Small shops that weld steel frames, racks and seats cannot find enough welders. They need a floor-standing six-axis robot arm for MIG/MAG welding, which works beside a positioner and reaches into half-closed frames without catching its torch cable. It comes with its stand, wire feed and torch. We plan 1,000 a year.

The control cabinet and welding source already exist. The stand goes on four M16 floor anchors, 520 mm apart in a square. Wire of 1.2 mm comes on ISO 544 S 300 spools (300 mm across, 103 mm wide). The bought torch has an 18 mm neck and a 22 mm cable, with a power pin 26 mm across at its rear end.

We machine, weld and assemble. Foundries, forges, moulders, gear cutters, press shops, extruders and platers are within a day's drive, as are stockists of drives and bearings.

| Need | Target or limit |
|---|---|
| Payload | 6 kg |
| Wrist load | 10 N m across, 3 N m about the last axis |
| Reach to wrist centre | 1,468 mm |
| Speed, axes 1–3 / 4–5 / 6 | at least 200 / 380 / 550°/s |
| Turn, first / last axis | at least ±150° / ±180° |
| Repeatability at the wire tip | ±0.1 mm |
| Shoulder height | 900 to 1,200 mm |
| Mass with stand and full spool | at most 350 kg, for the shop's hoist |
| Welding duty | 350 A at 60%, two shifts |
| Surroundings | IP56, 0 to 45 °C, spatter |
| Cabinet | 220 V motor outputs, 3 kW supply |
| Safety | ISO 10218-1 |
| Factory cost | at most €6,500 |

# The design

## What loads the arm

The worst static case is the arm stretched out level. With first mass estimates for payload, wrist, forearm, elbow with feeder, and lower arm, the shoulder carries 9.81 × (6×1.48 + 3×1.31 + 11×0.97 + 24×0.68 + 20×0.31) ≈ 450 N m. The elbow, with every lever 0.615 m shorter and no lower arm to hold, carries about 125 N m.

A hard case for the stand is the upright arm swung at the shoulder's peak torque. The moving mass pushes back about 0.83 m above the shoulder, with 1,500 / 0.83 = 1,800 N, so the floor sees 1,500 N m plus 1,800 N × 1.05 m ≈ 3.4 kN m. Across the corners, this pulls one anchor with 3.4 / (0.52 × √2) = 4.6 kN.

## Reach and layout

The axes stand 160 mm (waist to shoulder), 615 mm (shoulder to elbow), 200 mm (elbow offset) and 664 mm (to the wrist) apart. Reach is 160 + 615 + √(200² + 664²) = 1,468 mm.

| Choice | Taken | Rejected, and why |
|---|---|---|
| Torch cable | through forearm and wrist | outside: it wraps round the wrist over ±180° and catches in frames |
| Feeder | behind the elbow, on the roll axis, 712 mm from the wrist | on the turret: at least 615 mm more cable to push wire through |
| Shoulder | motor and reducer alone | spring balancer: 600 N m rated already holds 450 N m |
| Lower arm | carried on one side | fork: a second bearing where the motor lies |
| Stand | welded column | tall casting: a large pattern for a plain box |

The one-sided arm stands about 107 mm beside the load. Its static twist is 44 kg × 9.81 × 0.107 m = 46 N m, which is small beside the drive torques.

## Six drives

| Axis | Needed | Rated / peak, N m | Speed | Motor speed |
|---|---|---|---|---|
| J1 | acceleration only | 490 / 1,225 | 230°/s | 4,160 rpm |
| J2 | 450 N m | 600 / 1,500 | 230°/s | 4,640 rpm |
| J3 | 125 N m | 230 / 610 | 230°/s | 4,640 rpm |
| J4 | 10 N m | 58 / 110 | 430°/s | 4,780 rpm |
| J5 | 10 N m | 16 / 34 | 430°/s | 5,020 rpm |
| J6 | 3 N m | 5 / 10 | 630°/s | 4,450 rpm |

The motors allow 6,000 rpm but are rated at 3,000, so torque at full speed needs testing. J6's motor also makes up for J5's motion, which takes it to about 5,100 rpm.

J1 to J3 use cycloidal reducers, whose angular-contact bearings also carry the joints. Their overturning ratings must be confirmed with the supplier. At J2, twelve M10 screws hold 12 × 40 kN × 0.15 × 0.045 m = 3,240 N m by friction, against 1,500.

## Turning the torch round its own cable

The cable needs a clear way through J6. A hollow strain-wave unit that passes it in a 34 mm guide tube, as at J4, is 142 mm across, while the fork is 114 mm wide inside. So J6's motor sits in the forearm. Two belts, a mitre pair and a 14:66 spur pair give 42:1 and leave a 44 mm bore, lined by a sleeve of 36 mm bore.

Gears bring backlash. A centre error of 0.08 mm alone gives 0.06 mm at the 33 mm pitch radius, or 0.14 mm at the contact tip, 78 mm off the axis. Grinding hardened flanks would not remove that error, and would add cost to each gear. Instead the output bearing's housing swings on a dowel, and two set screws move the ring gear by ±0.15 mm. The cost aim decides for this.

## Stiff iron behind, light metal ahead

Each kilogram in the forearm costs the shoulder about 9.5 N m, so the castings from the elbow outward are aluminium. The lower arm is ductile iron, with over twice aluminium's stiffness in the same section. Its 7 mm walls see about 25 MPa in bending at the drives' peak torques; twist at its cable windows is still to be tested.

| Pieces | Material | Process, and what it asks |
|---|---|---|
| Stand | S235 | laser, bending, welding; top ground and drilled after welding |
| Base | cast iron | sand casting; 1.5° draft, 3 mm stock |
| Turret, lower arm | ductile iron | sand casting with cores |
| Elbow housing, forearm, wrist body | A356, T6 | sand casting, all but the wrist with cores; T6 from the foundry |
| Junction and side covers | A356 | gravity die casting; draft, open insides |
| Motor guards | ABS | injection moulding; 3 mm wall |
| Brackets, flat covers | S235; rear plate 5052 | laser, bending |
| J1 gears, J6 pinion | 16MnCr5 | hobbing, case-hardening; room for the hob |
| J6 ring gear | 42CrMo4 | hobbing, nitriding |
| Shafts | 42CrMo4 | turning, ground seats |
| Tool flange, trunnion, sleeve in J1 | C45 | turning |
| Large pulleys, seats, J6 housing | 6061-T6 | turning, milling |
| Boot; gaskets | CR; foam | moulding; die cutting |

At 1,000 a year, sand patterns and gravity dies suit the cost aim better than pressure dies. Machining leaves some short edges on the side covers and elbow sharp, as the model shows them; they are scraped by hand before paint. Motors, reducers, bearings, belts, small pulleys, seals, feeder, collision sensor and torch are bought.

## Five lines through a turning waist

Power, signal, welding and control cables and the gas hose pass J1 in a 50 mm sleeve, of which they fill about a third. Glands behind the connector plate take the pull. About a metre of each line lies in a loose loop in the base, so ±168° twists it by less than 180° a metre.

The harness then climbs inside the lower arm. The welding cable has its own conduit outside; its 70 mm² carries 350 A at 5 A/mm². The feeder is at welding potential, so it stands on a phenolic plate with insulating bushes.

## Assembly and service

The stand is welded and painted first. Reducer, turret and base are joined as one unit and bolted to it. Shoulder, lower arm and elbow follow. The wrist is built on a bench, where the J6 mesh is set, and goes into the fork before the forearm joins J4. Belts are laid slack, then tensioned by sliding the motors and the J6 idler.

Wrist belts are reached by removing a side cover. For the J4 belt, the torch cable is first uncoupled from the feeder, and then the V-ring and the rear plate come off. Gauge-pin holes or notches restore each joint's zero.

## Check against the brief

| Target | Verdict |
|---|---|
| Payload, wrist load | to be tested: every rated torque exceeds its static need, but bearing ratings and gear life are not yet confirmed |
| Reach | met: 1,468 mm |
| Speed | 230 / 430 / 630°/s within the motors' limits; torque there to be tested |
| Turn | met at the joints: ±168° and ±210°; the torch cable's life under this twist is to be tested |
| Repeatability | to be tested; J6 alone may take ±0.05 mm at 20 °C and ±0.08 at 45 °C, and J1's gears allow 0.16 / 75 / 32.54 × 1,468 = 0.1 mm, or ±0.05, at full reach. Together these can use up the limit at 20 °C and exceed it at 45 °C, so J1's gears need less play, and all six axes must be summed |
| Shoulder height | met: 615 + 430 = 1,045 mm |
| Mass | to be weighed; about 297 kg estimated against a 271 kg budget, and a full spool adds about 14 kg |
| Welding duty | cable sized for 350 A; heating and two-shift life to be tested |
| Surroundings | seals at every axis and gaskets at the cable and belt covers; IP56 and spatter to be tested; motor and grease ratings for 0 to 45 °C to be confirmed with the suppliers |
| Cabinet | 220 V met; 3 kW to be tested, as the motors' ratings add up to 5.1 kW; first the power over a welding cycle must be worked out, and the controller set to cap it |
| ISO 10218-1 | missed so far: J2's 20 mm stop pin, the most heavily loaded, sees 13.2 kN × 12 mm / 785 mm³ = 201 MPa at peak torque, but the stops do not absorb a run-in at full speed |
| Cost | not costed; the welded stand, gravity dies, catalogue drives and adjustable J6 mesh serve it, but quotes and shop hours must still be added up against €6,500 |
| Anchors, spool, torch | sizes met: four M16 at 520 mm, a hub for S 300 spools, and a 30 mm tube bore for the 26 mm power pin; the anchors' hold in the shop's concrete is to be checked against 4.6 kN |

The stops depend on the controller braking first, and their pins and sleeves are renewed after a crash. Before release, J1 to J3 need stronger stops with much thicker cushions, tested to catch the fully loaded, outstretched arm at full speed, and a safety assessment. The model still has the weaker stops with thin cushions. The mass overrun sits within the hoist's limit, but it uses up part of the shoulder's reserve, so the 450 N m must be worked out again with the links' present masses.

design.py (build123d, millimetres) builds the pieces and their assembly, and ends with product, the parts list, where each made piece names the folder of its shop programs. Its other words: bodies: what moves as one, the first standing still; joins: how the copies of a body hold; joints: a tree, each at 0 in the pose drawn; couples: gears, screws, belts and cables; cables: drawn only; order: each copy with the way it comes from, and how far; show: about six seconds of the product at work; stands: false if it is held, hung or bolted down; mounted: what a wall, door or bench holds; yearly: how many are made in a year; spec: the ratings, loads, sizes and flows of such a product; drives: what moves each axis; tools: tool points with their payload; tolerances: datums, sizes and fits that matter, by piece. Part 1 of 5:

FILE: design.py
"""Six-axis hollow-wrist welding robot, 6 kg payload and 1,468 mm reach, on its pedestal.

The arm faces -y. Each link is built about its own joint, with the product's axes; round pieces are built along z.
"""

import math
from bisect import bisect
from collections import namedtuple
from functools import cache
from itertools import accumulate

from build123d import *


# ---------------------------------------------------------------- axes
SHOULDER_Z, SHOULDER_AHEAD = 430, 160
ARM_LENGTH = 615
ELBOW_OFFSET = 200
FOREARM_LENGTH = 664

# ---------------------------------------------------------------- shop practice
DRAFT, STOCK = 1.5, 3
LEAD_IN, EDGE_BREAK = 0.5, 0.4
SLIP, WIDE_SLIP = 0.04, 0.12  # taken off the spigots and shafts that are pushed home by hand
SNUG = 0.01  # g6, on the pilot that centres the J6 ring gear
NIP = 0.004  # k5: a small bearing's inner ring is pressed on; its outer ring slides into an H7 bore
FIRM_NIP = 0.009  # m5, under bearings with C3 clearance
PINION_SEAT_BAND = [-0.011, 0.002]  # K6 in place of H7, so that the J6 pinion's outer rings sit without play
GASKET_T, GASKET_GAP, REBATE_W = 1.5, 1, 16  # self-adhesive foam, squeezed by a third into its rebate
LAND_D = {4: 7, 5: 9}  # what a gasket's rebate leaves standing round each screw
PITCH = {3: 0.5, 4: 0.7, 5: 0.8, 6: 1.0, 8: 1.25, 10: 1.5, 12: 1.75, 16: 2.0}
ZERO_PIN = 6  # each joint stands at its zero when a gauge pin goes into the zeroing holes or notches of both its links
CLEAR = {3: 3.4, 4: 4.5, 5: 5.5, 6: 6.6, 8: 9, 10: 11, 16: 18}
RIGHT, LEFT, BACK, FRONT, UP, DOWN = (1, 0, 0), (-1, 0, 0), (0, 1, 0), (0, -1, 0), (0, 0, 1), (0, 0, -1)
CENTRE = [(0, 0)]

# ---------------------------------------------------------------- pedestal
PEDESTAL_H, PEDESTAL_X = 615, 48
FOOT_W, FOOT_T, ANCHOR_SPAN = 590, 15, 520
COLUMN_W, COLUMN_T, COLUMN_BEND = 380, 6, 8
TOP_W, TOP_T, TOP_PLATE = 392, 19.5, 20
COLUMN_H = PEDESTAL_H - FOOT_T - TOP_T

# ---------------------------------------------------------------- base
BARREL_R, BARREL_H, BARREL_WALL = 150, 184, 8
SOLE_Z, FLANGE_Z, BASE_SPAN = 12, 28, 250
EYE_X, EYE_Y, EYE_Z = 162, 95, 34
BOX_HALF, BOX_NECK, BOX_END, BOX_TOP, BOX_WALL = 138, 92, 316, 156, 7
DECK_Z, DECK_T, GUTTER_Z, SUMP_Z = 112, 23, 109, 97
FLOOR_COVER_D, FLOOR_COVER_Z, PANEL_T = 214, 6, 4
BOARD_W, BOARD_H, BOARD_T, BOARD_AT, BOARD_GAP = 76, 56, 1.6, (71, 100), 8

# ---------------------------------------------------------------- turret
RIM_Z, PLATEAU_Z = 187, 250
SHOULDER_R, SHOULDER_HALF = 100, 50
J1_MODULE, J1_PINION_TEETH, J1_GEAR_TEETH, J1_GEAR_Z, J1_GEAR_W = 1.5, 30, 100, 189, 15
J1_MOTOR_ANGLE = 60
J1_CENTRES = J1_MODULE * (J1_PINION_TEETH + J1_GEAR_TEETH) / 2
SLEEVE_D, SLEEVE_BORE, SLEEVE_TOP = 55, 50, 237
CENTRE_BEARING_Z, SLEEVE_SEAL_Z = 216, 227
BRACKET_T, BRANCH_AT = 6, (-108, 42)
CLAMP_PAD_X, CLAMP_PAD_AT, CLAMP_PLATE_T, TURRET_CLAMP_AT = -154, (20, 207), 4, (100, 230)
SPOOL_X, SPOOL_FOOT, SPOOL_LEAN = 178, (21, 178), 17.5
CHANNEL_W, CHANNEL_L, CHANNEL_H, CHANNEL_T, HOOD_L, SPOOL_AT, SPOOL_SEAT, SPOOL_W = 125, 490, 25, 4, 126, (0, 326), 52, 103
WING_END, WING_ROOT = 136, 30
WIRE_EXIT = (118, CHANNEL_T + SPOOL_SEAT + SPOOL_W / 2)  # on the winding's tangent, in the middle of its width
Guard = namedtuple("Guard", "width corner length")
J1_GUARD, J2_GUARD = Guard(148, 56, 162), Guard(168, 64, 158)
GUARD_WALL, GUARD_FOOT, GUARD_SLOT = 3, 4, 44
# Rows: height, from and to ahead of J1, from and to in x, fullness, parting.
FLARE_ROWS = [(200, -24, 140, -132, 132, 2.1, 0), (236, 16, 152, -116, 116, 2.2, 0), (272, 40, 180, -84, 84, 2.4, 0),
              (306, 54, 204, -56, 56, 2.6, 0), (345, 68, 218, -38, 38, 3, 0)]

# ---------------------------------------------------------------- lower arm
ARM_HUB_R, ARM_HEAD_R, ARM_WALL = 96, 73, 7
# Rows: height above J2, from and to in x, from and to in y, fullness, parting.
ARM_ROWS = [(-ARM_HUB_R, -100, -58, -96, 96, 6, 0), (45, -103, -58, -87, 87, 6, 0), (135, -122, -61, -64, 64, 6, 0),
            (225, -135, -69, -51, 51, 6, 0), (313, -140, -75, -46, 46, 6, 0), (400, -139, -76, -45, 45, 6, 0),
            (485, -130, -73, -49, 49, 6, 0), (570, -111, -66, -65, 65, 6, 0), (ARM_LENGTH + ARM_HEAD_R, -106, -62, -73, 73, 6, 0)]
ARM_WINDOWS, ARM_WINDOW_W, ARM_WINDOW_H = (128, 498), 48, 84
HUB_GAP, HUB_PILOT, CAP_T = 2, 4, 2
CONDUIT_D, CONDUIT_Z, CONDUIT_SEAT_X, CLAMP_RISE = 22, (196, 436), -143, 20
SPATTER_SLEEVE_D = 36
HARNESS_D, HARNESS_SEAT_X, HARNESS_RISE = 28, -123, 17

# ---------------------------------------------------------------- elbow
ELBOW_R, ELBOW_HALF = 78, 45
ROLL_R, ELBOW_REAR, ELBOW_FRONT, REAR_PLATE_T = 86, -12, -166, 4
JUNCTION_X, JUNCTION_COVER_H, SPOUT_AT = -124, 43, (-88, 168)
J4_MOTOR_AT, J4_MOTOR_Y = (120, ELBOW_OFFSET + 23), -54
J4_OUTPUT_Y, J4_BELT_Y, SPINDLE_D, TUBE_D, TUBE_WALL = -86, -29, 130, 34, 2
FEEDER_SEAT_Y, FEEDER_Z, INSULATOR_T = 84, 150, 5
SHELF_Z = FEEDER_Z - INSULATOR_T
THROAT_ROWS = [(70, 20, 112, -34, 34, 3.5, 0), (110, 30, 138, -47, 47, 3.5, 0), (150, 34, 158, -68, 68, 3.5, 0), (190, 36, 160, -82, 82, 3.5, 0)]

# ---------------------------------------------------------------- forearm
COLLAR_R, COLLAR_Y = 84, ELBOW_FRONT - 2
FORK_HALF, SIDE_X, COVER_H, COVER_WALL, RIM_W = 57, 80, 19, 4.5, 13
FORK_ROOT_Y = -455
FORK_PAD_X, FORK_PAD_Y, FORK_PAD_Z, FORK_PAD_L, FORK_PAD_PITCH = 56, -481, 84.5, 24, 16
DISC_D, DISC_W = 48, 10  # the side cutter that faces the fork and leaves its pads
CHEEK_X, J6_MOTOR_X, MOTOR_PLATE_T = 66, 50, 4
J6_MOTOR_AT, J5_MOTOR_AT, IDLER_AT = (-298.5, 45), (-352, 45), (-394, 45)
BELT_WAY_D, BELT_WAY_X = 64, 62  # milled round the idler's large pulley, for the belt's back over the whole take-up
SMALL_TEETH, J5_TEETH, LARGE_TEETH, J4_MOTOR_TEETH, J4_TEETH = 20, 28, 60, 30, 40

# ---------------------------------------------------------------- wrist and torch
WRIST_R, WRIST_EAR_R, WRIST_END, WRIST_SLOT, WRIST_SLOT_Z = 55, 46, -88, 46, -42
WRIST_BORE, FLANGE_FACE = 44, -114
J6_PINION_TEETH, J6_GEAR_TEETH, J6_SHIFT, MITRE_TEETH = 14, 66, 0.3, 20  # module 1
J6_SHAFT_X = (J6_PINION_TEETH + J6_GEAR_TEETH) / 2
J1_BACKLASH, J6_BACKLASH, MITRE_BACKLASH = 0.08, 0.005, 0.005  # taken off each gear; the backlash of both J6 pairs is set at assembly
MESH_TRAVEL, MESH_SCREW_ANGLE, MESH_SCREW_L, HOUSING_HOLE = 0.15, 45, 10, 4.8  # the J6 housing's swing each way, its set screws, ISO 273 coarse
J6_BEARING_Z, GEAR_ROOM_Z, TRUNNION_X, TRUNNION_END, TRUNNION_NOSE = -80, -63, 53, 71, 9
HOUSING_END, MOUNT_END, SENSOR_END, BOOT_END = -102, -145, -162, -250
NECK_D, NECK_Z, NECK_RUN, NECK_BEND, NECK_R, NECK_TAIL = 18, -215, 156, 32, 80, 51
SENSOR_D, CUFF_D, BOOT_WALL = 80, 85, 2.2
INSULATION_D, CONDUCTOR_D, CONDUCTOR_BORE, CONDUCTOR_PIN = 15, 12, 7, 18  # inside the neck
SENSOR_SPIGOT, SOCKET_H, CABLE_PIN_D, CABLE_PIN_L, CABLE_PIN_FLAT, FERRULE_D, CABLE_PLUG_L = 3, 26, 14, 17, 6, 26, 40  # the torch cable's socket and plug
SENSOR_PLUG_AT, SENSOR_PLUG_L = (-16.3, 0), 14

# ---------------------------------------------------------------- bought drive units, to catalogue sizes
Motor = namedtuple("Motor", "flange pilot circle screw shaft shaft_length key plate stator brake encoder")
J1_MOTOR = Motor(110, 95, 130, 8, 19, 55, 6, 12, 92, 38, 22)
J2_MOTOR = Motor(130, 110, 145, 8, 22, 50, 6, 12, 88, 38, 22)
J3_MOTOR = Motor(80, 70, 90, 6, 19, 35, 6, 8, 74, 50, 18)
J4_MOTOR = Motor(60, 50, 70, 5, 14, 32, 5, 8, 62, 38, 20)
WRIST_MOTOR = Motor(40, 30, 46, 3, 8, 25, 0, 5, 56, 30, 18)
J6_MOTOR = WRIST_MOTOR._replace(stator=44)
# Cycloidal reducers, measured from the output face: the case's flange lies between head and seat.
Cycloid = namedtuple("Cycloid", "flange body length output head seat circle screws screw out_circle out_screws out_screw bore ratio")
J1_REDUCER = Cycloid(222, 182, 68, 150, 22, 46, 204, 12, 8, 110, 9, 10, 66, 32.54)  # size 50C
J2_REDUCER = Cycloid(183, 150, 69, 120, 18, 38, 167, 16, 8, 90, 12, 10, 38, 121)  # size 60N
J3_REDUCER = Cycloid(133, 112, 62, 90, 16, 33, 123, 16, 5, 66, 9, 8, 34, 121)  # size 25N
WAVE_RATIO = 50
Buffer = namedtuple("Buffer", "d height pin sunk")  # a polyurethane sleeve on a solid pin that is sunk in the casting
STOP_BUFFER, ELBOW_BUFFER = Buffer(28, 20, 20, 30), Buffer(24, 15, 16, 25)
BEARINGS = {"688": (8, 16, 5, 10.6), "608": (8, 22, 7, 12.5), "6900": (10, 22, 6, 13.8), "6901": (12, 24, 6, 15.8),
            "6809": (45, 58, 7, 49.2), "6813": (65, 85, 10, 71), "RA6008": (60, 76, 8, 67)}  # bore, outside, width, the inner ring's shoulder


# ================================================================ shapes

def station(at, way):
    """A plane at a point, looking along way. Its x is the product's x, or y where it looks along x."""
    return Plane(origin=at, x_dir=BACK if abs(way[0]) == 1 else RIGHT, z_dir=way)


def polar(r, angle, centre=(0, 0)):
    return centre[0] + r * math.cos(math.radians(angle)), centre[1] + r * math.sin(math.radians(angle))


def spot(way, level, point=(0, 0)):
    """The place at that level on way's axis; point gives the other two coordinates, in the order x, y, z."""
    axis = [abs(c) for c in way].index(1)
    return (*point[:axis], level, *point[axis:])


def ring(d, count, start=0.0, centre=(0, 0)):
    """The points of a bolt circle."""
    return [polar(d / 2, start + 360 * k / count, centre) for k in range(count)]


def corners(w, h, centre=(0, 0)):
    return [(centre[0] + i * w / 2, centre[1] + j * h / 2) for i, j in ((1, -1), (1, 1), (-1, 1), (-1, -1))]


def oblong(w, h, r, centre=(0, 0)):
    """The corner circles of a rounded rectangle."""
    return [(*p, r) for p in corners(w - 2 * r, h - 2 * r, centre)]


def outline(circles, inset=0.0):
    """The face inside a band laid anticlockwise round circles (u, v, r); a negative r is a hollow corner."""
    circles = [(Vector(u, v), r - inset) for u, v, r in circles]
    if len(circles) == 1:
        return Face(Wire.make_circle(circles[0][1], Plane(circles[0][0])))
    runs = []
    for (a, ra), (b, rb) in zip(circles, circles[1:] + circles[:1]):
        out = (b - a).normalized().rotate(Axis.Z, -math.degrees(math.acos((ra - rb) / (b - a).length)))
        runs.append((a + out * ra, b + out * rb))
    edges = []
    for (p, q), (following, _) in zip(runs, runs[1:] + runs[:1]):
        edges += [Edge.make_line(p, q), Edge.make_tangent_arc(q, q - p, following)]
    return Face(Wire(edges))


def pad(plane, circles, height, edge=0.0, inset=0.0, draft=DRAFT):
    """An outline raised from a plane with draft, its far edge rounded."""
    way = plane.z_dir * math.copysign(1, height)
    solid = Solid.extrude(plane * outline(circles, inset), way * abs(height))
    if draft:
        solid = solid.draft([f for f in solid.faces() if abs(f.normal_at().dot(way)) < 0.5], Plane(plane.origin, z_dir=way), draft)
    if edge:
        solid = solid.fillet(edge, solid.faces().sort_by(Axis(plane.origin, way))[-1].edges())
    return solid


def half_section(points):
    """A half section (r, z) or (r, z, corner radius), to be revolved about z."""
    face = Face(Wire.make_polygon([(p[0], 0, p[1]) for p in points]))
    for r, z, radius in (p for p in points if len(p) == 3):
        face = face.fillet_2d(radius, [face.vertices().sort_by_distance((r, 0, z))[0]])
    return face


def drum(plane, points):
    """A half section revolved about a plane's normal."""
    return plane * Solid.revolve(half_section(points), 360, Axis.Z)


def boss(at, way, d, height, draft=3.0):
    """A drafted round boss, d across at its far end."""
    return Solid.make_cone(d / 2 + height * math.tan(math.radians(draft)), d / 2, height, station(at, way))


def section(x, y0, y1, z0, z1, n, mid, slope):
    """The outline across X at x: y0 to y1 wide at height mid, z0 to z1 high, n full above and below, with draft."""
    y, half, edges = (y0 + y1) / 2, (y1 - y0) / 2, []
    for high, power in zip((z1 - mid, z0 - mid), n):
        lean = min(slope * abs(high), 0.6 * half)
        turns = [k * math.pi / 400 for k in range(401)]
        rise = [abs(math.sin(t)) ** (2 / power) if 0 < k < 400 else 0 for k, t in enumerate(turns)]
        fine = [Vector(x, y + (half - lean * r) * math.copysign(abs(math.cos(t)) ** (2 / power), math.cos(t)), mid + high * r)
                for t, r in zip(turns, rise)]
        run = [0, *accumulate((b - a).length for a, b in zip(fine, fine[1:]))]
        spots = [(bisect(run, s := run[-1] * k / 12) - 1, s) for k in range(1, 12)]
        points = [fine[0], *(fine[i] + (fine[i + 1] - fine[i]) * ((s - run[i]) / (run[i + 1] - run[i])) for i, s in spots), fine[-1]]
        ways = [Vector(0, -lean, way * high).normalized() * (run[-1] / 12) for way in (1, -1)]
        edges.append(Edge.make_spline(points, ways, parameters=list(range(13)), scale=False))
    return Wire(edges)


def barrel_end(row, depth):
    """Rows that close an end as a barrel about Y."""
    x, y0, y1, z0, z1, n, mid = row
    return [(x + depth * (1 - math.sqrt(1 - f * f)), y0, y1, mid + (z0 - mid) * f, mid + (z1 - mid) * f, n, mid)
            for f in (0.12, 0.2, 0.3, 0.4, 0.5, 0.6, 0.7, 0.8, 0.87, 0.93, 0.97, 0.99, 1)]


def even(rows):
    """Rows at even steps, on curves that pass through the given ones and never overshoot them."""
    flat = [(*r[:5], *(r[5] if isinstance(r[5], tuple) else (r[5], r[5])), r[6]) for r in rows]
    steps = [math.hypot(b[0] - a[0], max(abs(v - u) for u, v in zip(a[1:5], b[1:5]))) for a, b in zip(flat, flat[1:])]
    rates = [[(v - u) / h for u, v in zip(a, b)] for a, b, h in zip(flat, flat[1:], steps)]
    slopes = [rates[0], *([2 * p * q / (p + q) if p * q > 0 else 0 for p, q in zip(a, b)] for a, b in zip(rates, rates[1:])), rates[-1]]
    out, count = [], min(max(round(sum(steps) / 15), 12), 40)
    for i in range(count):
        s, k = i * sum(steps) / (count - 1), 0
        while k < len(steps) - 1 and s > steps[k]:
            s, k = s - steps[k], k + 1
        t, h = s / steps[k], steps[k]
        r = [(1 + 2 * t) * (1 - t) ** 2 * a + t * (1 - t) ** 2 * h * p + t * t * (3 - 2 * t) * b + t * t * (t - 1) * h * q
             for a, b, p, q in zip(flat[k], flat[k + 1], slopes[k], slopes[k + 1])]
        out.append((*r[:5], (r[5], r[6]), r[7]))
    return out


def flowing(rows, at, ends=None):
    """A smooth solid along the plane's X through rows (x, y0, y1, z0, z1, n, mid); ends: radii of barrels that close it."""
    if ends:
        rows = barrel_end(rows[0], ends[0]) + rows[1:-1] + barrel_end(rows[-1], -ends[1])[::-1]
    return Solid.make_loft([at * section(*r, math.tan(math.radians(DRAFT))) for r in even(rows)])


def rod(way, level, point, d, length):
    """A cylinder from a spot along way."""
    return Solid.make_cylinder(d / 2, length, station(spot(way, level, point), way))


def flank(module, teeth, shift, backlash):
    """One flank of a 20 degree involute tooth: (radius, degrees from the tooth's middle), from root to tip."""
    pitch, pressure = module * teeth / 2, math.radians(20)
    base, root, tip = pitch * math.cos(pressure), pitch + module * (shift - 1.25), pitch + module * (shift + 1)
    half = (module * (math.pi / 2 + 2 * shift * math.tan(pressure)) - backlash) / (2 * pitch) + math.tan(pressure) - pressure
    radii = [max(base, root) + (tip - max(base, root)) * (k / 4) ** 1.5 for k in range(5)]
    points = [(r, math.degrees(half - math.tan(math.acos(base / r)) + math.acos(base / r))) for r in radii]
    return [(root, points[0][1])] * (root < base) + points


def gear_outline(module, teeth, shift=0.0, backlash=J1_BACKLASH):
    """A spur gear's face, with a tooth on +x."""
    side, edges = flank(module, teeth, shift, backlash), []
    (root, root_half), (tip, tip_half) = side[0], side[-1]
    for turn in (360 * k / teeth for k in range(teeth)):
        for hand in (-1, 1):
            points = [Vector(polar(r, turn + hand * a)) for r, a in side]
            edges += [Edge.make_line(*points[:2])] * (len(points) > 5) + [Edge.make_spline(points[-5:])]
        edges.append(Edge.make_three_point_arc(*(polar(tip, turn + a) for a in (-tip_half, 0, tip_half))))
        edges.append(Edge.make_three_point_arc(*(polar(root, turn + a) for a in (root_half, 180 / teeth, 360 / teeth - root_half))))
    return Face(Wire.combine(edges)[0])


def pulley_radius(pitch, teeth):
    """Over the teeth of an HTD pulley."""
    return round(pitch * teeth / (2 * math.pi) - {3: 0.38, 5: 0.57}[pitch], 2)


GROOVE = {3: (2, 1.25), 5: (3, 2.15)}  # HTD 3M and 5M: width, depth


def pulley_grooves(pitch, teeth, z, width):
    """The round-bottomed grooves of an HTD pulley."""
    (w, depth), r = GROOVE[pitch], pulley_radius(pitch, teeth)
    groove = pad(Plane.XY.offset(z), [(r - depth + w / 2, 0, w / 2), (r + w, 0, w / 2)], width, draft=0)
    return [groove.rotate(Axis.Z, 360 * k / teeth) for k in range(teeth)]


# ================================================================ machined features
# Each is cut from way, into the face at that level, at points on that face; over: the stock that stands above the face.

Facing = namedtuple("Facing", "way level points w h")
Bore = namedtuple("Bore", "way level points d depth over cored fit", defaults=(0, 0, False))
Pocket = namedtuple("Pocket", "way level points w h r depth over fit", defaults=(0, False))
Drilled = namedtuple("Drilled", "way level points d depth over tip", defaults=(0, 0.18))
Tapped = namedtuple("Tapped", "way level points d depth")
Reamed = namedtuple("Reamed", "way level points d depth tip past", defaults=(0.18, 1))
Rebate = namedtuple("Rebate", "way level points edge screws screw")
# A turned piece: steps (diameter, length) or cones (diameter, length, end diameter) from z = 0, outside and inside.
Turned = namedtuple("Turned", "outside inside", defaults=((),))


def tap_drill(hole):
    """The drilled hole under a thread or a reamed fit."""
    if isinstance(hole, Reamed):
        return Drilled(hole.way, hole.level, hole.points, hole.d - 0.2, hole.depth + hole.past, tip=hole.tip)
    return Drilled(hole.way, hole.level, hole.points, round(hole.d - PITCH[hole.d] + 0.01, 1), hole.depth + 3 * PITCH[hole.d])


def rebate_path(cut):
    """The middle of a gasket's rebate, which runs along the joint's edge and passes inside a land at each screw."""
    lands = [outline([(*p, (LAND_D[cut.screw] + REBATE_W) / 2)]) for p in cut.screws]
    return outline(cut.edge, REBATE_W / 2 - 1).cut(*lands).face().outer_wire()


def zero_notch(way, level, at):
    """One of the two notches that meet across the J4 seam."""
    return Pocket(way, level, [(at[0] + COLLAR_R + 3, at[1])], 14, ZERO_PIN, ZERO_PIN / 2, 8)


def gland(way, level, at, bore, cord=2, cored=0):
    """The recess for an O-ring in a joint face, which squeezes it by a quarter; a cored one lies round a spigot."""
    return Bore(way, level, [at], round(bore + (2.7 if cored else 2) * cord, 1), round(0.75 * cord, 1), cored=cored)


def sealed_pilot(name, way, level, at, d, depth, cored, cord=2):
    """A pilot bore with an O-ring's recess at its mouth."""
    recess = gland(way, level, at, d, cord, cored)
    return {f"{name} gland": recess, name: Bore(way, level - sum(way) * recess.depth, [at], d, depth - recess.depth, cored=cored, fit=True)}


def cutter(cut):
    """What one feature takes away, with its face on the XY plane."""
    if isinstance(cut, Facing):
        return Solid.make_box(cut.w, cut.h, 4 * STOCK, Plane((-cut.w / 2, -cut.h / 2, 0)))
    if isinstance(cut, Pocket):
        circles = list(dict.fromkeys(oblong(cut.w, cut.h, cut.r)))
        return pad(Plane.XY.offset(-cut.depth), circles, cut.depth + cut.over, draft=0)
    if isinstance(cut, Rebate):
        path = rebate_path(cut).mirror(Plane.XZ) if cut.way in (LEFT, BACK, DOWN) else rebate_path(cut)
        return Solid.extrude(Face(path.offset_2d(REBATE_W / 2), [path.offset_2d(-REBATE_W / 2)]), (0, 0, -GASKET_GAP))
    r = cut.d / 2
    if isinstance(cut, (Tapped, Reamed)):
        drill = tap_drill(cut)
        side = [(0, -drill.depth - drill.tip * drill.d), (drill.d / 2, -drill.depth), (drill.d / 2, -cut.depth), (r, -cut.depth), (r, 0)]
    elif isinstance(cut, Drilled):
        side = [(0, -cut.depth - cut.tip * cut.d), (r, -cut.depth), (r, cut.over)]
    elif cut.fit:
        side = [(0, -cut.depth), (r, -cut.depth), (r, -LEAD_IN), (r + LEAD_IN, 0)]
    else:
        side = [(0, -cut.depth), (r, -cut.depth), (r, cut.over)]
    return drum(Plane.XY, side + [(0, side[-1][1])])


def machine(cuts):
    """Cuts named features into the part that is being built."""
    for cut in cuts.values():
        tool = cutter(cut)
        add([station(spot(cut.way, cut.level, p), cut.way) * tool for p in cut.points], mode=Mode.SUBTRACT, clean=False)


def contour(steps, sense):
    """The line (r, z) of a row of turned steps, its edges broken; sense is 1 outside and -1 inside."""
    points, z = [], 0
    for k, (d, length, *cone) in enumerate(steps):
        first, last = d / 2, (cone or [d])[0] / 2
        before = (steps[k - 1][2:] or steps[k - 1])[0] / 2 if k else first - sense
        after = steps[k + 1][0] / 2 if k + 1 < len(steps) else last - sense
        edge = min(EDGE_BREAK, length / 3)
        points += [(first - sense * edge, z), (first, z + edge)] if sense * (first - before) > edge else [(first, z)]
        z += length
        points += [(last, z - edge), (last - sense * edge, z)] if sense * (last - after) > edge else [(last, z)]
    return list(dict.fromkeys(points))


def lathe_section(piece):
    outside = contour(piece.outside, 1)
    inside = contour(piece.inside, -1) or [(0, 0), (0, outside[-1][1])]
    return half_section(outside + inside[::-1])


def pierce(points, d):
    """Round holes in the sketch that is being drawn."""
    with Locations(*points):
        Circle(d / 2, mode=Mode.SUBTRACT)


# ================================================================ places and outlines that several pieces share

J2_AT, J3_AT, J4_AT, J5_AT = (-SHOULDER_AHEAD, SHOULDER_Z), (0, ARM_LENGTH), (0, ELBOW_OFFSET), (-FOREARM_LENGTH, 0)
J1_MOTOR_AT = polar(J1_CENTRES, J1_MOTOR_ANGLE)
J1_SEAT_Z = DECK_Z + J1_REDUCER.seat
J2_OUTPUT_X, J3_OUTPUT_X = -SHOULDER_HALF - HUB_GAP - HUB_PILOT, -ELBOW_HALF - HUB_GAP - HUB_PILOT
J1_BUFFER, J1_BUFFER_Z = (0, BARREL_R + 15), BOX_TOP + 4
J2_BUFFER, J2_BUFFER_X = polar(114, -60, J2_AT), -56
J3_BUFFER, J3_BUFFER_X, J3_LUGS = polar(95, 249, J3_AT), -66, [polar(92, 154.5), polar(92, 55.5)]
J1_ZERO, J2_ZERO, J3_ZERO, J5_ZERO = polar(141, 122), (89, 66), polar(84, 40), (-33, 0)  # from their axes
BASE_DOWELS = [(141, -107), (141, 107)]  # the base takes the first in a hole and the second in a slot that points at it
DOWEL_SLOT_W, DOWEL_SLOT_L = 10 + SLIP, 14

J1_OUTPUT_RING, HUB_RING, BASE_EARTH, TURRET_EARTH, ELBOW_EARTH = 70, 46, polar(50, 140), (-80, 94), (-106, 251)
ARM_EARTH, ARM_EARTH_X = (0, 148), -76
BOX_SCREWS = corners(244, 120, (0, 84)) + [(0, 24), (0, 144)]
FLOOR_SCREWS, SLEEVE_SCREWS = ring(202, 6), ring(76, 4)
BRACKET_SCREWS = [(-46, 50), (-46, 95)]
SPOOL_PAD_AT = (32, 221)
SPOOL_SCREWS, CLAMP_PLATE_SCREWS = corners(68, 24, SPOOL_PAD_AT), ring(18, 2, 90, CLAMP_PAD_AT)
J1_GUARD_SCREWS = [polar(J1_GUARD.width / 2 - 6, J1_MOTOR_ANGLE + a, J1_MOTOR_AT) for a in (-90, 0, 90)]
J2_GUARD_SCREWS = [polar(J2_GUARD.width / 2 - 6, a, J2_AT) for a in (90, 180, 270)]
J1_GREASE, J1_OUTLET, J3_GREASE, J6_GREASE = (-46, 122), (19, SUMP_Z + 3), (0, -50), (0, -72)
J2_GREASE, J2_GREASE_Z = (14, -SHOULDER_AHEAD), SHOULDER_Z + SHOULDER_R + 3
PLUG_BLOCK_X, PLUG_BLOCK_AT, PLUG_BLOCK_SCREWS = -92, (-71, 197), [(0, -12), (0, 12)]
JUNCTION_AT = (-96, ELBOW_OFFSET + 6)
JUNCTION_SCREWS = [(-142, 234), (-142, 170), (-50, 234), (-50, 202)]
REAR_SCREWS = [polar(80, a, J4_AT) for a in (90, 150, 210, 280)] + [polar(46, a, J4_MOTOR_AT) for a in (-65, 10, 85)]
J4_MOTOR_SCREWS = ring(J4_MOTOR.circle, 4, 45, J4_MOTOR_AT)
FEEDER_SEAT_SCREWS, FEEDER_SCREWS = corners(32, 20, (0, 60)), corners(36, 50, (0, 145))
SPINDLE_SCREWS, COLLAR_SCREWS, J4_CASE_SCREWS, LEAD_WAY = ring(76, 12), ring(110, 8, 22.5), ring(132, 12, 15), (0, 47)
COVER_SCREWS = [(-252, 70), (-378, 82), (-512, 75), (-650, 53), (-712, 14), (-689, -43), (-540, -26), (-400, -22), (-253, -19)]
PLATE_SLOTS, IDLER_SLOTS = [(28, 13), (28, -13), (-28, 0)], [(0, 17), (0, -17), (18, 0)]
J5_HUB_SCREWS, J5_CASE_SCREWS, CAP_SCREWS = ring(42, 8), ring(73, 12), ring(66, 4, 45)
TRUNNION_SCREWS, GEAR_CIRCLE, J6_MESH = [polar(17.5, a) for a in (30, 150, 210, 330)], 53.5, 180 / J6_GEAR_TEETH
HOUSING_SCREWS, (J6_ZERO, HOUSING_DOWEL) = ring(99, 8, 22.5), ring(99, 2, 90)
RETAINING_SCREWS = [polar(15.5, a, (J6_SHAFT_X, 0)) for a in (140, 220)]  # their washers keep the J6 pinion's bearing in
TOOL_SCREWS, SENSOR_SCREWS = ring(72, 6), ring(56, 4, 45)
TOOL_DOWEL, SENSOR_DOWEL = (0, 36), (28, 0)  # J6 is at zero when a gauge bridges the flange's pin hole and the housing's beside it
DOWEL_D, DOWEL_L = 4, 12

BOX_SIDE = [(BOX_NECK - 16, 60, 16), (BOX_NECK + 30, 146, -30), (BOX_HALF - 20, 206, 20), (BOX_HALF - 16, BOX_END - 10, 16)]
BOX = BOX_SIDE + [(-x, y, r) for x, y, r in BOX_SIDE[::-1]]
PANEL_SIDE, BOX_MOUTH = oblong(260, 136, 8, (0, 84)), oblong(226, 100, 10, (0, 84))
PLATEAU = [(84, 10, 34), (*J1_MOTOR_AT, 84), (-34, 118, 30), (-20, 0, 44)]
J1_LUG = [(-161, 170, 7), (-150, 190, -4), (-134, 200, 6), (-134, 218, 6), (-160, 214, 8)]
STAND = [(*J2_AT, SHOULDER_R), (-118, 338, 128), (-55, 232, 20)]
ELBOW_NECK = [(0, 0, ELBOW_R), (62, 70, 18), (22, 86, 18), (-10, 122, -14), (-44, 150, 18), (-134, 142, 28)]
JUNCTION = oblong(104, 134, 32, JUNCTION_AT)
J4_EAR = [(*J4_AT, ROLL_R - 1), (*J4_MOTOR_AT, 51)]
BELT_ROOM = [(*J4_AT, 74), (*J4_MOTOR_AT, 42)]
FOREARM_SIDE = [(-270, 59, 28), (-410, -610, 700), (*J5_AT, 57), (-450, -627, -600), (-274, -6, 32)]


def shifted(points, by):
    return [(u + by[0], v + by[1]) for u, v in points]


def slab(circles, half, edge=0.0, inset=0.0):
    """An outline in (y, z), drafted to both sides of x = 0."""
    return [pad(Plane.YZ, circles, side * half, edge, inset) for side in (1, -1)]


def lean(height):
    return abs(height) * math.tan(math.radians(DRAFT))


# ================================================================ base

@cache
def base_skin():
    with BuildPart() as skin:
        sole, top = Plane.XY.offset(SOLE_Z), BARREL_H + STOCK
        add(drum(Plane.XY, [(0, SOLE_Z), (BARREL_R + 3, SOLE_Z), (BARREL_R - 1, top), (0, top)]))
        add(pad(sole, oblong(312, 312, 26), FLANGE_Z - 3 - SOLE_Z, edge=4))
        add(pad(sole, BOX, BOX_TOP - SOLE_Z, edge=6))
        add(boss((0, 0, SOLE_Z), DOWN, 236, SOLE_Z + STOCK))
        for x, y in corners(BASE_SPAN, BASE_SPAN):
            add(pad(sole, oblong(68, 68, 24, (math.copysign(121, x), math.copysign(121, y))), -SOLE_Z - STOCK))
            add(boss((x, y, SOLE_Z), UP, 31, FLANGE_Z + STOCK - SOLE_Z))
        for x, y in corners(2 * EYE_X, 2 * EYE_Y):
            add(pad(sole, [(x, y, 14), (math.copysign(142, x), y, 16)], EYE_Z + STOCK - SOLE_Z))
        add(boss((*J1_BUFFER, BOX_TOP - 2), UP, 27, J1_BUFFER_Z + STOCK + 2 - BOX_TOP))
        room = BARREL_R - BARREL_WALL
        add(drum(Plane.XY, [(0, DECK_Z + 7), (84, DECK_Z + 7), (88, DECK_Z + 1), (room - 3, GUTTER_Z, 6), (room - 1, top), (0, top)]), mode=Mode.SUBTRACT)
        add(boss((*J1_ZERO, GUTTER_Z - 2), UP, 14, top + 2 - GUTTER_Z, DRAFT))
    return skin.part


@cache
def base_room():
    """The cable room under the deck and in the connector box."""
    with BuildPart() as room:
        floor, inner, deck = SOLE_Z + BOX_WALL, BARREL_R - BARREL_WALL + 1, DECK_Z - DECK_T
        add(pad(Plane.XY.offset(floor), [(x, min(y, BOX_END - 25), r) for x, y, r in BOX], BOX_TOP - BOX_WALL - floor, edge=4, inset=BOX_WALL))
        add([rod(UP, deck, (0, 0), 2 * BARREL_R - 2, 70), rod(UP, BOX_TOP - 38, J1_BUFFER, 42, 36)], mode=Mode.SUBTRACT)
        add(drum(Plane.XY, [(0, -STOCK), (93, -STOCK), (94, floor), (inner, floor, 5), (inner - 1, deck, 5), (76, deck), (72, deck - STOCK), (0, deck - STOCK)]))
        add(pad(Plane.XZ.offset(24 - BOX_END), BOX_MOUTH, -34))
    return room.part


FLOOR_COVER = [(0, 0, FLOOR_COVER_D / 2)]
BASE_CUTS = {
    "sole": Facing(DOWN, 0, CENTRE, 320, 320),
    "floor cover rebate": Bore(DOWN, 0, CENTRE, FLOOR_COVER_D + 3, FLOOR_COVER_Z, cored=184),
    "gasket rebate": Rebate(DOWN, FLOOR_COVER_Z, CENTRE, FLOOR_COVER, FLOOR_SCREWS, 4),
    "dowel hole": Reamed(DOWN, 0, BASE_DOWELS[:1], 10, 14),
    "dowel slot": Pocket(DOWN, 0, BASE_DOWELS[1:], DOWEL_SLOT_W, DOWEL_SLOT_L, DOWEL_SLOT_W / 2, 14, fit=True),
    "floor cover screws": Tapped(DOWN, FLOOR_COVER_Z, FLOOR_SCREWS, 4, 8),
    "deck underside": Bore(DOWN, DECK_Z - DECK_T, CENTRE, 134, 0, over=5),
    "sleeve screws": Tapped(DOWN, DECK_Z - DECK_T, SLEEVE_SCREWS, 4, 8),
    "sleeve gland": gland(DOWN, DECK_Z - DECK_T, (0, 0), SLEEVE_D + 2.4),
    "earth screw": Tapped(DOWN, DECK_Z - DECK_T, [BASE_EARTH], 4, 8),
    "barrel rim": Facing(UP, BARREL_H, CENTRE, 304, 304),
    "deck": Bore(UP, DECK_Z + HUB_PILOT, CENTRE, 180, 0, over=5),
    "reducer pilot": Bore(UP, DECK_Z + HUB_PILOT, CENTRE, J1_REDUCER.output, HUB_PILOT, fit=True),
    "output gland": gland(UP, DECK_Z, (0, 0), J1_OUTPUT_RING),
    "grease sump": Bore(UP, DECK_Z - 1.5, CENTRE, J1_REDUCER.bore, DECK_Z - 1.5 - SUMP_Z),
    "sleeve seat": Bore(UP, SUMP_Z, CENTRE, SLEEVE_D + 1, SUMP_Z - DECK_Z + DECK_T + 2, fit=True),
    "grease outlet": Tapped(RIGHT, BARREL_R + 1, [J1_OUTLET], 12, 18),
    "grease way": Drilled(RIGHT, BARREL_R + 1, [J1_OUTLET], 10.2, 125, tip=0.3),
    "gutter drain": Drilled(RIGHT, BARREL_R + 1, [(-19, GUTTER_Z + 4)], 10, 20, tip=0.3),
    "zeroing hole": Reamed(UP, BARREL_H, [J1_ZERO], ZERO_PIN, 12),
    "reducer screws": Drilled(UP, DECK_Z, ring(J1_REDUCER.out_circle, J1_REDUCER.out_screws), CLEAR[10], DECK_T + 4),
    "bolt seats": Bore(UP, FLANGE_Z, corners(BASE_SPAN, BASE_SPAN), 34, 0, over=5),
    "bolt holes": Drilled(DOWN, 0, corners(BASE_SPAN, BASE_SPAN), CLEAR[16], FLANGE_Z + 4),
    "eye seats": Bore(UP, EYE_Z, corners(2 * EYE_X, 2 * EYE_Y), 31, 0, over=5),
    "eye threads": Tapped(UP, EYE_Z, corners(2 * EYE_X, 2 * EYE_Y), 10, EYE_Z - SOLE_Z + 4),
    "buffer seat": Bore(UP, J1_BUFFER_Z, [J1_BUFFER], 29, 0, over=5),
    "stop pin hole": Reamed(UP, J1_BUFFER_Z, [J1_BUFFER], STOP_BUFFER.pin, STOP_BUFFER.sunk),
    "connector face": Facing(BACK, BOX_END, [(0, 84)], 284, 150),
    "connector plate screws": Tapped(BACK, BOX_END, BOX_SCREWS, 5, 11),
}


def make_base():
    with BuildPart() as base:
        add(base_skin())
        add(base_room(), mode=Mode.SUBTRACT)
        machine(BASE_CUTS)
    return base.part


# ================================================================ turret

ACROSS_X = Plane(origin=(0, 0, 0), x_dir=UP, z_dir=RIGHT)
ACROSS_Y = Plane(origin=(0, 0, 0), x_dir=UP, z_dir=BACK)


@cache
def turret_skin():
    with BuildPart() as skin:
        skirt, half = J1_SEAT_Z - STOCK, SHOULDER_HALF + STOCK
        add(drum(Plane.XY, [(0, skirt), (113, skirt), (115, RIM_Z, 4), (BARREL_R, RIM_Z), (BARREL_R, 212, 8), (70, PLATEAU_Z - 6), (0, PLATEAU_Z - 4)]))
        add(pad(Plane.XY.offset(RIM_Z + 4), PLATEAU, PLATEAU_Z + STOCK - RIM_Z - 4, draft=0))
        add(boss((*J1_MOTOR_AT, RIM_Z + 4), DOWN, 64, 12, 10))  # the floor of the pinion's room
        add(slab(STAND, SHOULDER_HALF - 2, edge=7))
        add(drum(station((0, *J2_AT), RIGHT), [(0, -half), (SHOULDER_R - 3, -half), (SHOULDER_R - 2, -16), (SHOULDER_R - 8, half), (0, half)]))
        add(flowing(FLARE_ROWS, ACROSS_X))
        add(boss((-30, *J2_BUFFER), LEFT, 36, STOCK - J2_BUFFER_X - 30))
        add(pad(Plane.YZ, [(*J2_BUFFER, 16), (-138, 268, 26)], J2_BUFFER_X + 1, edge=5))  # the rib from the J2 stop down into the flare
        add(pad(Plane.YZ, [(*shifted([J2_ZERO], J2_AT)[0], 10), (*polar(86, 36, J2_AT), 16)], 3 - SHOULDER_HALF, edge=2))
        add(pad(Plane.YZ, oblong(28, 20, 4, (J2_GREASE[1], J2_GREASE_Z - 10)), 38, edge=2))
        add(slab(J1_LUG, 14, edge=4))
        add(pad(Plane.YZ, oblong(104, 56, 12, SPOOL_PAD_AT), SPOOL_X + STOCK))
        add(pad(Plane.YZ.offset(-110), oblong(26, 36, 8, CLAMP_PAD_AT), CLAMP_PAD_X - STOCK + 110))
    return skin.part


@cache
def turret_rooms():
    """The gear room, the hollow of the stand and the cored J2 seat."""
    with BuildPart() as gears:
        add(drum(Plane.XY, [(0, 150), (88, 150), (88, RIM_Z + 10), (134, RIM_Z + 10, 2), (134, 206, 2), (92, 224), (54, 226, 3),
                            (51, CENTRE_BEARING_Z - 1 - STOCK), (24, CENTRE_BEARING_Z - 1 - STOCK), (24, PLATEAU_Z + 10), (0, PLATEAU_Z + 10)]))
        add(rod(UP, RIM_Z + 10, J1_MOTOR_AT, 88, 70))
    with BuildPart() as stand:
        add(slab([(-216, 326, 12), (-186, 288, 34), (-140, 250, 20), (-62, 246, 12), (-74, 348, 12), (*J2_AT, -SHOULDER_R - 2)], SHOULDER_HALF - 12, edge=8))
        add(flowing([(235, 42, 132, -99, 99, 2.2, 0), (250, 45, 146, -88, 88, 2.3, 0), (272, 54, 164, -68, 68, 2.4, 0), (298, 62, 182, -46, 46, 2.5, 0)], ACROSS_X))
        add(rod(BACK, -80, (0, 290), 44, 60))
        add(rod(LEFT, -15, J2_BUFFER, 38, 35), mode=Mode.SUBTRACT)
    seat = drum(station((J2_OUTPUT_X, *J2_AT), RIGHT), [(0, 0), (89, 0), (89, 35), (72, 35), (72, 71), (52, 71), (52, 112), (0, 112)])
    return [gears.part, stand.part, seat]


def reducer_seat(unit, motor, at, half, cord=2):
    """The features that take a cycloidal reducer from the left, and its motor from the right."""
    seat = unit.seat - half - HUB_GAP - HUB_PILOT
    wall = half - seat - (unit.length - unit.seat + 5)
    return {
        "arm side": Bore(LEFT, -half, [at], unit.flange + 17, 0, over=7, cored=unit.flange - 8),
        "reducer flange room": Bore(LEFT, -half, [at], unit.flange + 1, half + seat, cored=unit.body - 8),
        **sealed_pilot("reducer pilot", LEFT, seat, at, unit.body, unit.length - unit.seat + 5, motor.pilot - 8, cord),
        "reducer screws": Tapped(LEFT, seat, ring(unit.circle, unit.screws, 180 / unit.screws, at), unit.screw, unit.screw + 10),
        "motor side": Bore(RIGHT, half, [at], unit.flange + 17, 0, over=5, cored=motor.pilot - 8),
        **sealed_pilot("motor pilot", RIGHT, half, at, motor.pilot, wall + 1, motor.pilot - 8),
        "motor screws": Tapped(RIGHT, half, ring(motor.circle, 4, 45, at), motor.screw, 2 * motor.screw + 2),
    }

TURRET_CUTS = {
    "J1 reducer face": Bore(DOWN, J1_SEAT_Z, CENTRE, 234, 0, over=7, cored=172),
    **sealed_pilot("J1 reducer pilot", DOWN, J1_SEAT_Z, (0, 0), J1_REDUCER.body, 26, 172),
    "J1 reducer screws": Tapped(DOWN, J1_SEAT_Z, ring(J1_REDUCER.circle, J1_REDUCER.screws, 15), 8, 18),
    "centre bearing face": Bore(DOWN, CENTRE_BEARING_Z - 1, CENTRE, 106, 0, over=5, cored=46),
    "centre bearing seat": Bore(DOWN, CENTRE_BEARING_Z - 1, CENTRE, 85, 11.3, cored=46, fit=True),  # its outer ring floats
    "centre bearing relief": Bore(DOWN, SLEEVE_SEAL_Z - 1, CENTRE, 79, 1, cored=46),
    "seal seat": Bore(DOWN, SLEEVE_SEAL_Z, CENTRE, 68, 8, cored=46, fit=True),
    "sleeve way": Bore(DOWN, SLEEVE_SEAL_Z + 8, CENTRE, SLEEVE_D + 2, 20, cored=46),
    "J1 motor seat": Bore(UP, PLATEAU_Z, [J1_MOTOR_AT], 172, 0, over=5, cored=84),
    "bracket seat": Pocket(UP, PLATEAU_Z, [(-48, 80)], 44, 150, 11, 0, over=5),
    "grommet seat": Bore(UP, PLATEAU_Z, CENTRE, SLEEVE_D + 9, 0, over=10, cored=SLEEVE_D),
    **sealed_pilot("J1 motor pilot", UP, PLATEAU_Z, J1_MOTOR_AT, J1_MOTOR.pilot, 8, 84),
    "pinion room": Bore(UP, RIM_Z + 10, [J1_MOTOR_AT], 52, 11, over=2),
    "pinion screw room": Bore(UP, RIM_Z - 1, [J1_MOTOR_AT], 28, 8),
    "J1 motor screws": Tapped(UP, PLATEAU_Z, ring(J1_MOTOR.circle, 4, J1_MOTOR_ANGLE + 45, J1_MOTOR_AT), 8, 16),
    "J1 guard screws": Tapped(UP, PLATEAU_Z, J1_GUARD_SCREWS, 4, 10),
    "bracket screws": Tapped(UP, PLATEAU_Z, BRACKET_SCREWS, 6, 14),
    "J1 grease port": Tapped(UP, PLATEAU_Z, [J1_GREASE], 8, 10),
    "J1 grease way": Drilled(UP, PLATEAU_Z, [J1_GREASE], 5, 46),
    "fixture holes": Drilled(DOWN, RIM_Z, [polar(BARREL_R - 9, a) for a in (-25, -15, 135, 148)], CLEAR[5], 50),
    "J1 zeroing hole": Reamed(DOWN, RIM_Z, [J1_ZERO], ZERO_PIN, 34),
    "J2 zeroing hole": Reamed(LEFT, 3 - SHOULDER_HALF, shifted([J2_ZERO], J2_AT), ZERO_PIN, 12),
    **reducer_seat(J2_REDUCER, J2_MOTOR, J2_AT, SHOULDER_HALF),
    "buffer seat": Bore(LEFT, J2_BUFFER_X, [J2_BUFFER], 40, 0, over=8),
    "stop pin hole": Reamed(LEFT, J2_BUFFER_X, [J2_BUFFER], STOP_BUFFER.pin, STOP_BUFFER.sunk),
    "J2 guard screws": Tapped(RIGHT, SHOULDER_HALF, J2_GUARD_SCREWS, 4, 10),
    "J2 grease port": Tapped(UP, J2_GREASE_Z, [J2_GREASE], 8, 12),
    "J2 grease way": Drilled(UP, J2_GREASE_Z, [J2_GREASE], 5, 31),
    "spool seat": Facing(RIGHT, SPOOL_X, [SPOOL_PAD_AT], 100, 48),
    "spool screws": Tapped(RIGHT, SPOOL_X, SPOOL_SCREWS, 8, 16),
    "clamp plate seat": Bore(LEFT, CLAMP_PAD_X, [CLAMP_PAD_AT], 46, 0, over=5),
    "clamp plate screws": Tapped(LEFT, CLAMP_PAD_X, CLAMP_PLATE_SCREWS, 5, 10),
}


def make_turret():
    with BuildPart() as turret:
        add(turret_skin())
        add(turret_rooms(), mode=Mode.SUBTRACT)
        machine(TURRET_CUTS)
    return turret.part


# ================================================================ lower arm

Hub = namedtuple("Hub", "unit at output_x web_x cap_x cap_d")
SHOULDER_HUB = Hub(J2_REDUCER, (0, 0), J2_OUTPUT_X, J2_OUTPUT_X - 18, -97, 132)
ELBOW_HUB = Hub(J3_REDUCER, J3_AT, J3_OUTPUT_X, J3_OUTPUT_X - 18, -103, 104)


@cache
def arm_skin():
    with BuildPart() as skin:
        add(flowing(ARM_ROWS, ACROSS_Y, ends=(ARM_HUB_R, ARM_HEAD_R)))
        for hub, r in ((SHOULDER_HUB, ARM_HUB_R - 5), (ELBOW_HUB, ARM_HEAD_R - 4)):
            add(rod(RIGHT, -82, hub.at, 2 * r, 82 + hub.output_x + HUB_PILOT + STOCK))
        add([pad(Plane.XZ, oblong(20, 24, 7, (-70, 66)), side * 99, edge=3) for side in (1, -1)])  # the J2 stop lugs
        add([boss((-126, 0, z), LEFT, 18, STOCK - 126 - CONDUIT_SEAT_X, 12) for z in CONDUIT_Z])
        add(pad(Plane.YZ.offset(-78), [(*J3_BUFFER, 14), (0, J3_BUFFER[1], 15)], 78 + J3_BUFFER_X + STOCK))
        add(pad(Plane.XZ, oblong(18, 22, 7, (-73, ARM_LENGTH + J3_ZERO[1])), -J3_ZERO[0] - 9, edge=3))
    return skin.part


@cache
def arm_room():
    """The harness runs inside the arm, in by one window and out by the other."""
    with BuildPart() as room:
        rows = [(100, -113, -60, -68, 68), *(r[:5] for r in ARM_ROWS[2:-2]), (534, -118, -74, -52, 52)]
        add(flowing([(z, x0 + ARM_WALL, x1 - ARM_WALL, y0 + ARM_WALL, y1 - ARM_WALL, 5, 0) for z, x0, x1, y0, y1 in rows], ACROSS_Y))
        add([rod(LEFT, J3_BUFFER_X, J3_BUFFER, 30, 35), rod(RIGHT, ARM_EARTH_X - STOCK, ARM_EARTH, 18, 16)], mode=Mode.SUBTRACT)
        for z in ARM_WINDOWS:
            reach = (ARM_WINDOW_H - ARM_WINDOW_W) / 2
            add(pad(Plane.YZ.offset(-92), [(0, z - reach, ARM_WINDOW_W / 2), (0, z + reach, ARM_WINDOW_W / 2)], -66, draft=0))
        add([rod(RIGHT, -95, (0, z), 38, 50) for z in CONDUIT_Z])  # core prints, and the way to the harness's clamps
        add([rod(LEFT, HARNESS_SEAT_X, (0, z), 18, 20) for z in CONDUIT_Z], mode=Mode.SUBTRACT)
    return room.part


def hub_cuts(name, hub):
    unit, face, well = hub.unit, hub.output_x + HUB_PILOT, hub.cap_d - 20
    return {
        f"{name} face": Bore(RIGHT, face, [hub.at], unit.flange + 9, 0, over=7),
        f"{name} pilot": Bore(RIGHT, face, [hub.at], unit.output, HUB_PILOT, fit=True),
        f"{name} gland": gland(RIGHT, hub.output_x, hub.at, HUB_RING),
        f"{name} screws": Drilled(RIGHT, hub.output_x, ring(unit.out_circle, unit.out_screws, 0, hub.at), CLEAR[unit.out_screw], 22),
        f"{name} relief": Drilled(RIGHT, face + 2 * STOCK, [hub.at], 20, HUB_PILOT + 2 * STOCK + 4.5, tip=0.3),
        f"{name} grease outlet": Tapped(LEFT, hub.web_x, [hub.at], 8, 16),
        f"{name} cap rebate": Bore(LEFT, hub.cap_x, [hub.at], hub.cap_d + 1, 0, over=20, cored=well - 8),
        f"{name} screw well": Bore(LEFT, hub.cap_x, [hub.at], well, hub.web_x - hub.cap_x, cored=well - 8),
        f"{name} web": Bore(LEFT, hub.web_x, [hub.at], well - 2, 0, over=4),
        f"{name} cap screws": Tapped(LEFT, hub.cap_x, ring(hub.cap_d - 10, 4, 45, hub.at), 4, 8),
    }


def arm_wells():
    """The cored wells for the heads of the hubs' screws."""
    return [rod(LEFT, hub.web_x - STOCK, hub.at, hub.cap_d - 20 - 2 * STOCK, 50) for hub in (SHOULDER_HUB, ELBOW_HUB)]


ARM_CUTS = {
    **hub_cuts("J2", SHOULDER_HUB),
    **hub_cuts("J3", ELBOW_HUB),
    "buffer seat": Pocket(RIGHT, J3_BUFFER_X, [(J3_BUFFER[0] / 2, J3_BUFFER[1])], 68, 33, 6, 0, over=5),
    "stop pin hole": Reamed(RIGHT, J3_BUFFER_X, [J3_BUFFER], ELBOW_BUFFER.pin, ELBOW_BUFFER.sunk, tip=0.3, past=0.5),
    "zeroing holes": Reamed(RIGHT, -61, [J2_ZERO, *shifted([J3_ZERO], J3_AT)], ZERO_PIN, 22),
    "earth seat": Bore(LEFT, ARM_EARTH_X, [ARM_EARTH], 24, 0, over=5),
    "earth screw": Tapped(LEFT, ARM_EARTH_X, [ARM_EARTH], 4, 8),
    "clamp seats": Bore(LEFT, CONDUIT_SEAT_X, [(0, z) for z in CONDUIT_Z], 24, 0, over=5),
    "clamp threads": Tapped(LEFT, CONDUIT_SEAT_X, [(0, z) for z in CONDUIT_Z], 6, 23),
}


def make_lower_arm():
    with BuildPart() as arm:
        add(arm_skin())
        add([arm_room(), *arm_wells()], mode=Mode.SUBTRACT)
        machine(ARM_CUTS)
    return arm.part


# ================================================================ elbow housing

TOP_SEATS, TOP_SEAT_Z = corners(110, 75, (0, -104.5)), ELBOW_OFFSET + ROLL_R + 2


@cache
def elbow_skin():
    with BuildPart() as skin:
        add(slab(ELBOW_NECK, ELBOW_HALF - 2, edge=10))
        add([boss((0, 0, 0), way, 2 * ELBOW_R - 12, ELBOW_HALF + STOCK, DRAFT) for way in (LEFT, RIGHT)])
        add(rod(BACK, ELBOW_FRONT - STOCK, J4_AT, 2 * ROLL_R, ELBOW_REAR - ELBOW_FRONT + 2 * STOCK))
        add(flowing(THROAT_ROWS, ACROSS_X))
        add(pad(Plane.YZ, JUNCTION, JUNCTION_X - STOCK, inset=-lean(JUNCTION_X)))
        ear = pad(Plane.XZ.offset(-ELBOW_REAR - STOCK), J4_EAR, 60, draft=0)
        add(ear.split(Plane((J4_MOTOR_AT[0], J4_MOTOR_Y - STOCK, 0), z_dir=(*polar(1, 90 + DRAFT), 0))))
        for y in {y for _, y in TOP_SEATS}:
            add(slab(oblong(24, 56, 5, (y, TOP_SEAT_Z + STOCK - 27)), 68, edge=3))
        add(slab(oblong(30, 44, 5, (FEEDER_SEAT_Y + STOCK - 15, 60)), 28))
        add([boss((-20, *lug), LEFT, 22, 41) for lug in J3_LUGS])
    return skin.part


@cache
def elbow_rooms():
    """The J4 bore with its belt and cable rooms, and the cored J3 seat."""
    with BuildPart() as roll:
        add(drum(station(spot(FRONT, 0, J4_AT), FRONT), [(0, 4), (68, 4), (68, 53), (58, 53), (58, 76), (77, 76, 4), (77, 148, 2), (72, 152), (72, 175), (0, 175)]))
        add(pad(Plane.XZ.offset(4), BELT_ROOM, 39, draft=0))
        add([rod(FRONT, 0, p, 14, 50) for p in REAR_SCREWS[4:]], mode=Mode.SUBTRACT)
        add(pad(Plane.YZ.offset(JUNCTION_X - 6), JUNCTION, 36, edge=5, inset=13))
        add(pad(Plane.YZ.offset(JUNCTION_X + 20), oblong(52, 84, 14, (-106, ELBOW_OFFSET + 2)), 70))
        add(slab([(-84, 68, 10), (-42, 94, 10), (-92, 140, 10), (-130, 140, 12)], ELBOW_HALF - 12, edge=6))
    seat = drum(station((J3_OUTPUT_X, 0, 0), RIGHT), [(0, 0), (64, 0), (64, 30), (53, 30), (53, 64), (32, 64), (32, 102), (0, 102)])
    return [roll.part, seat]
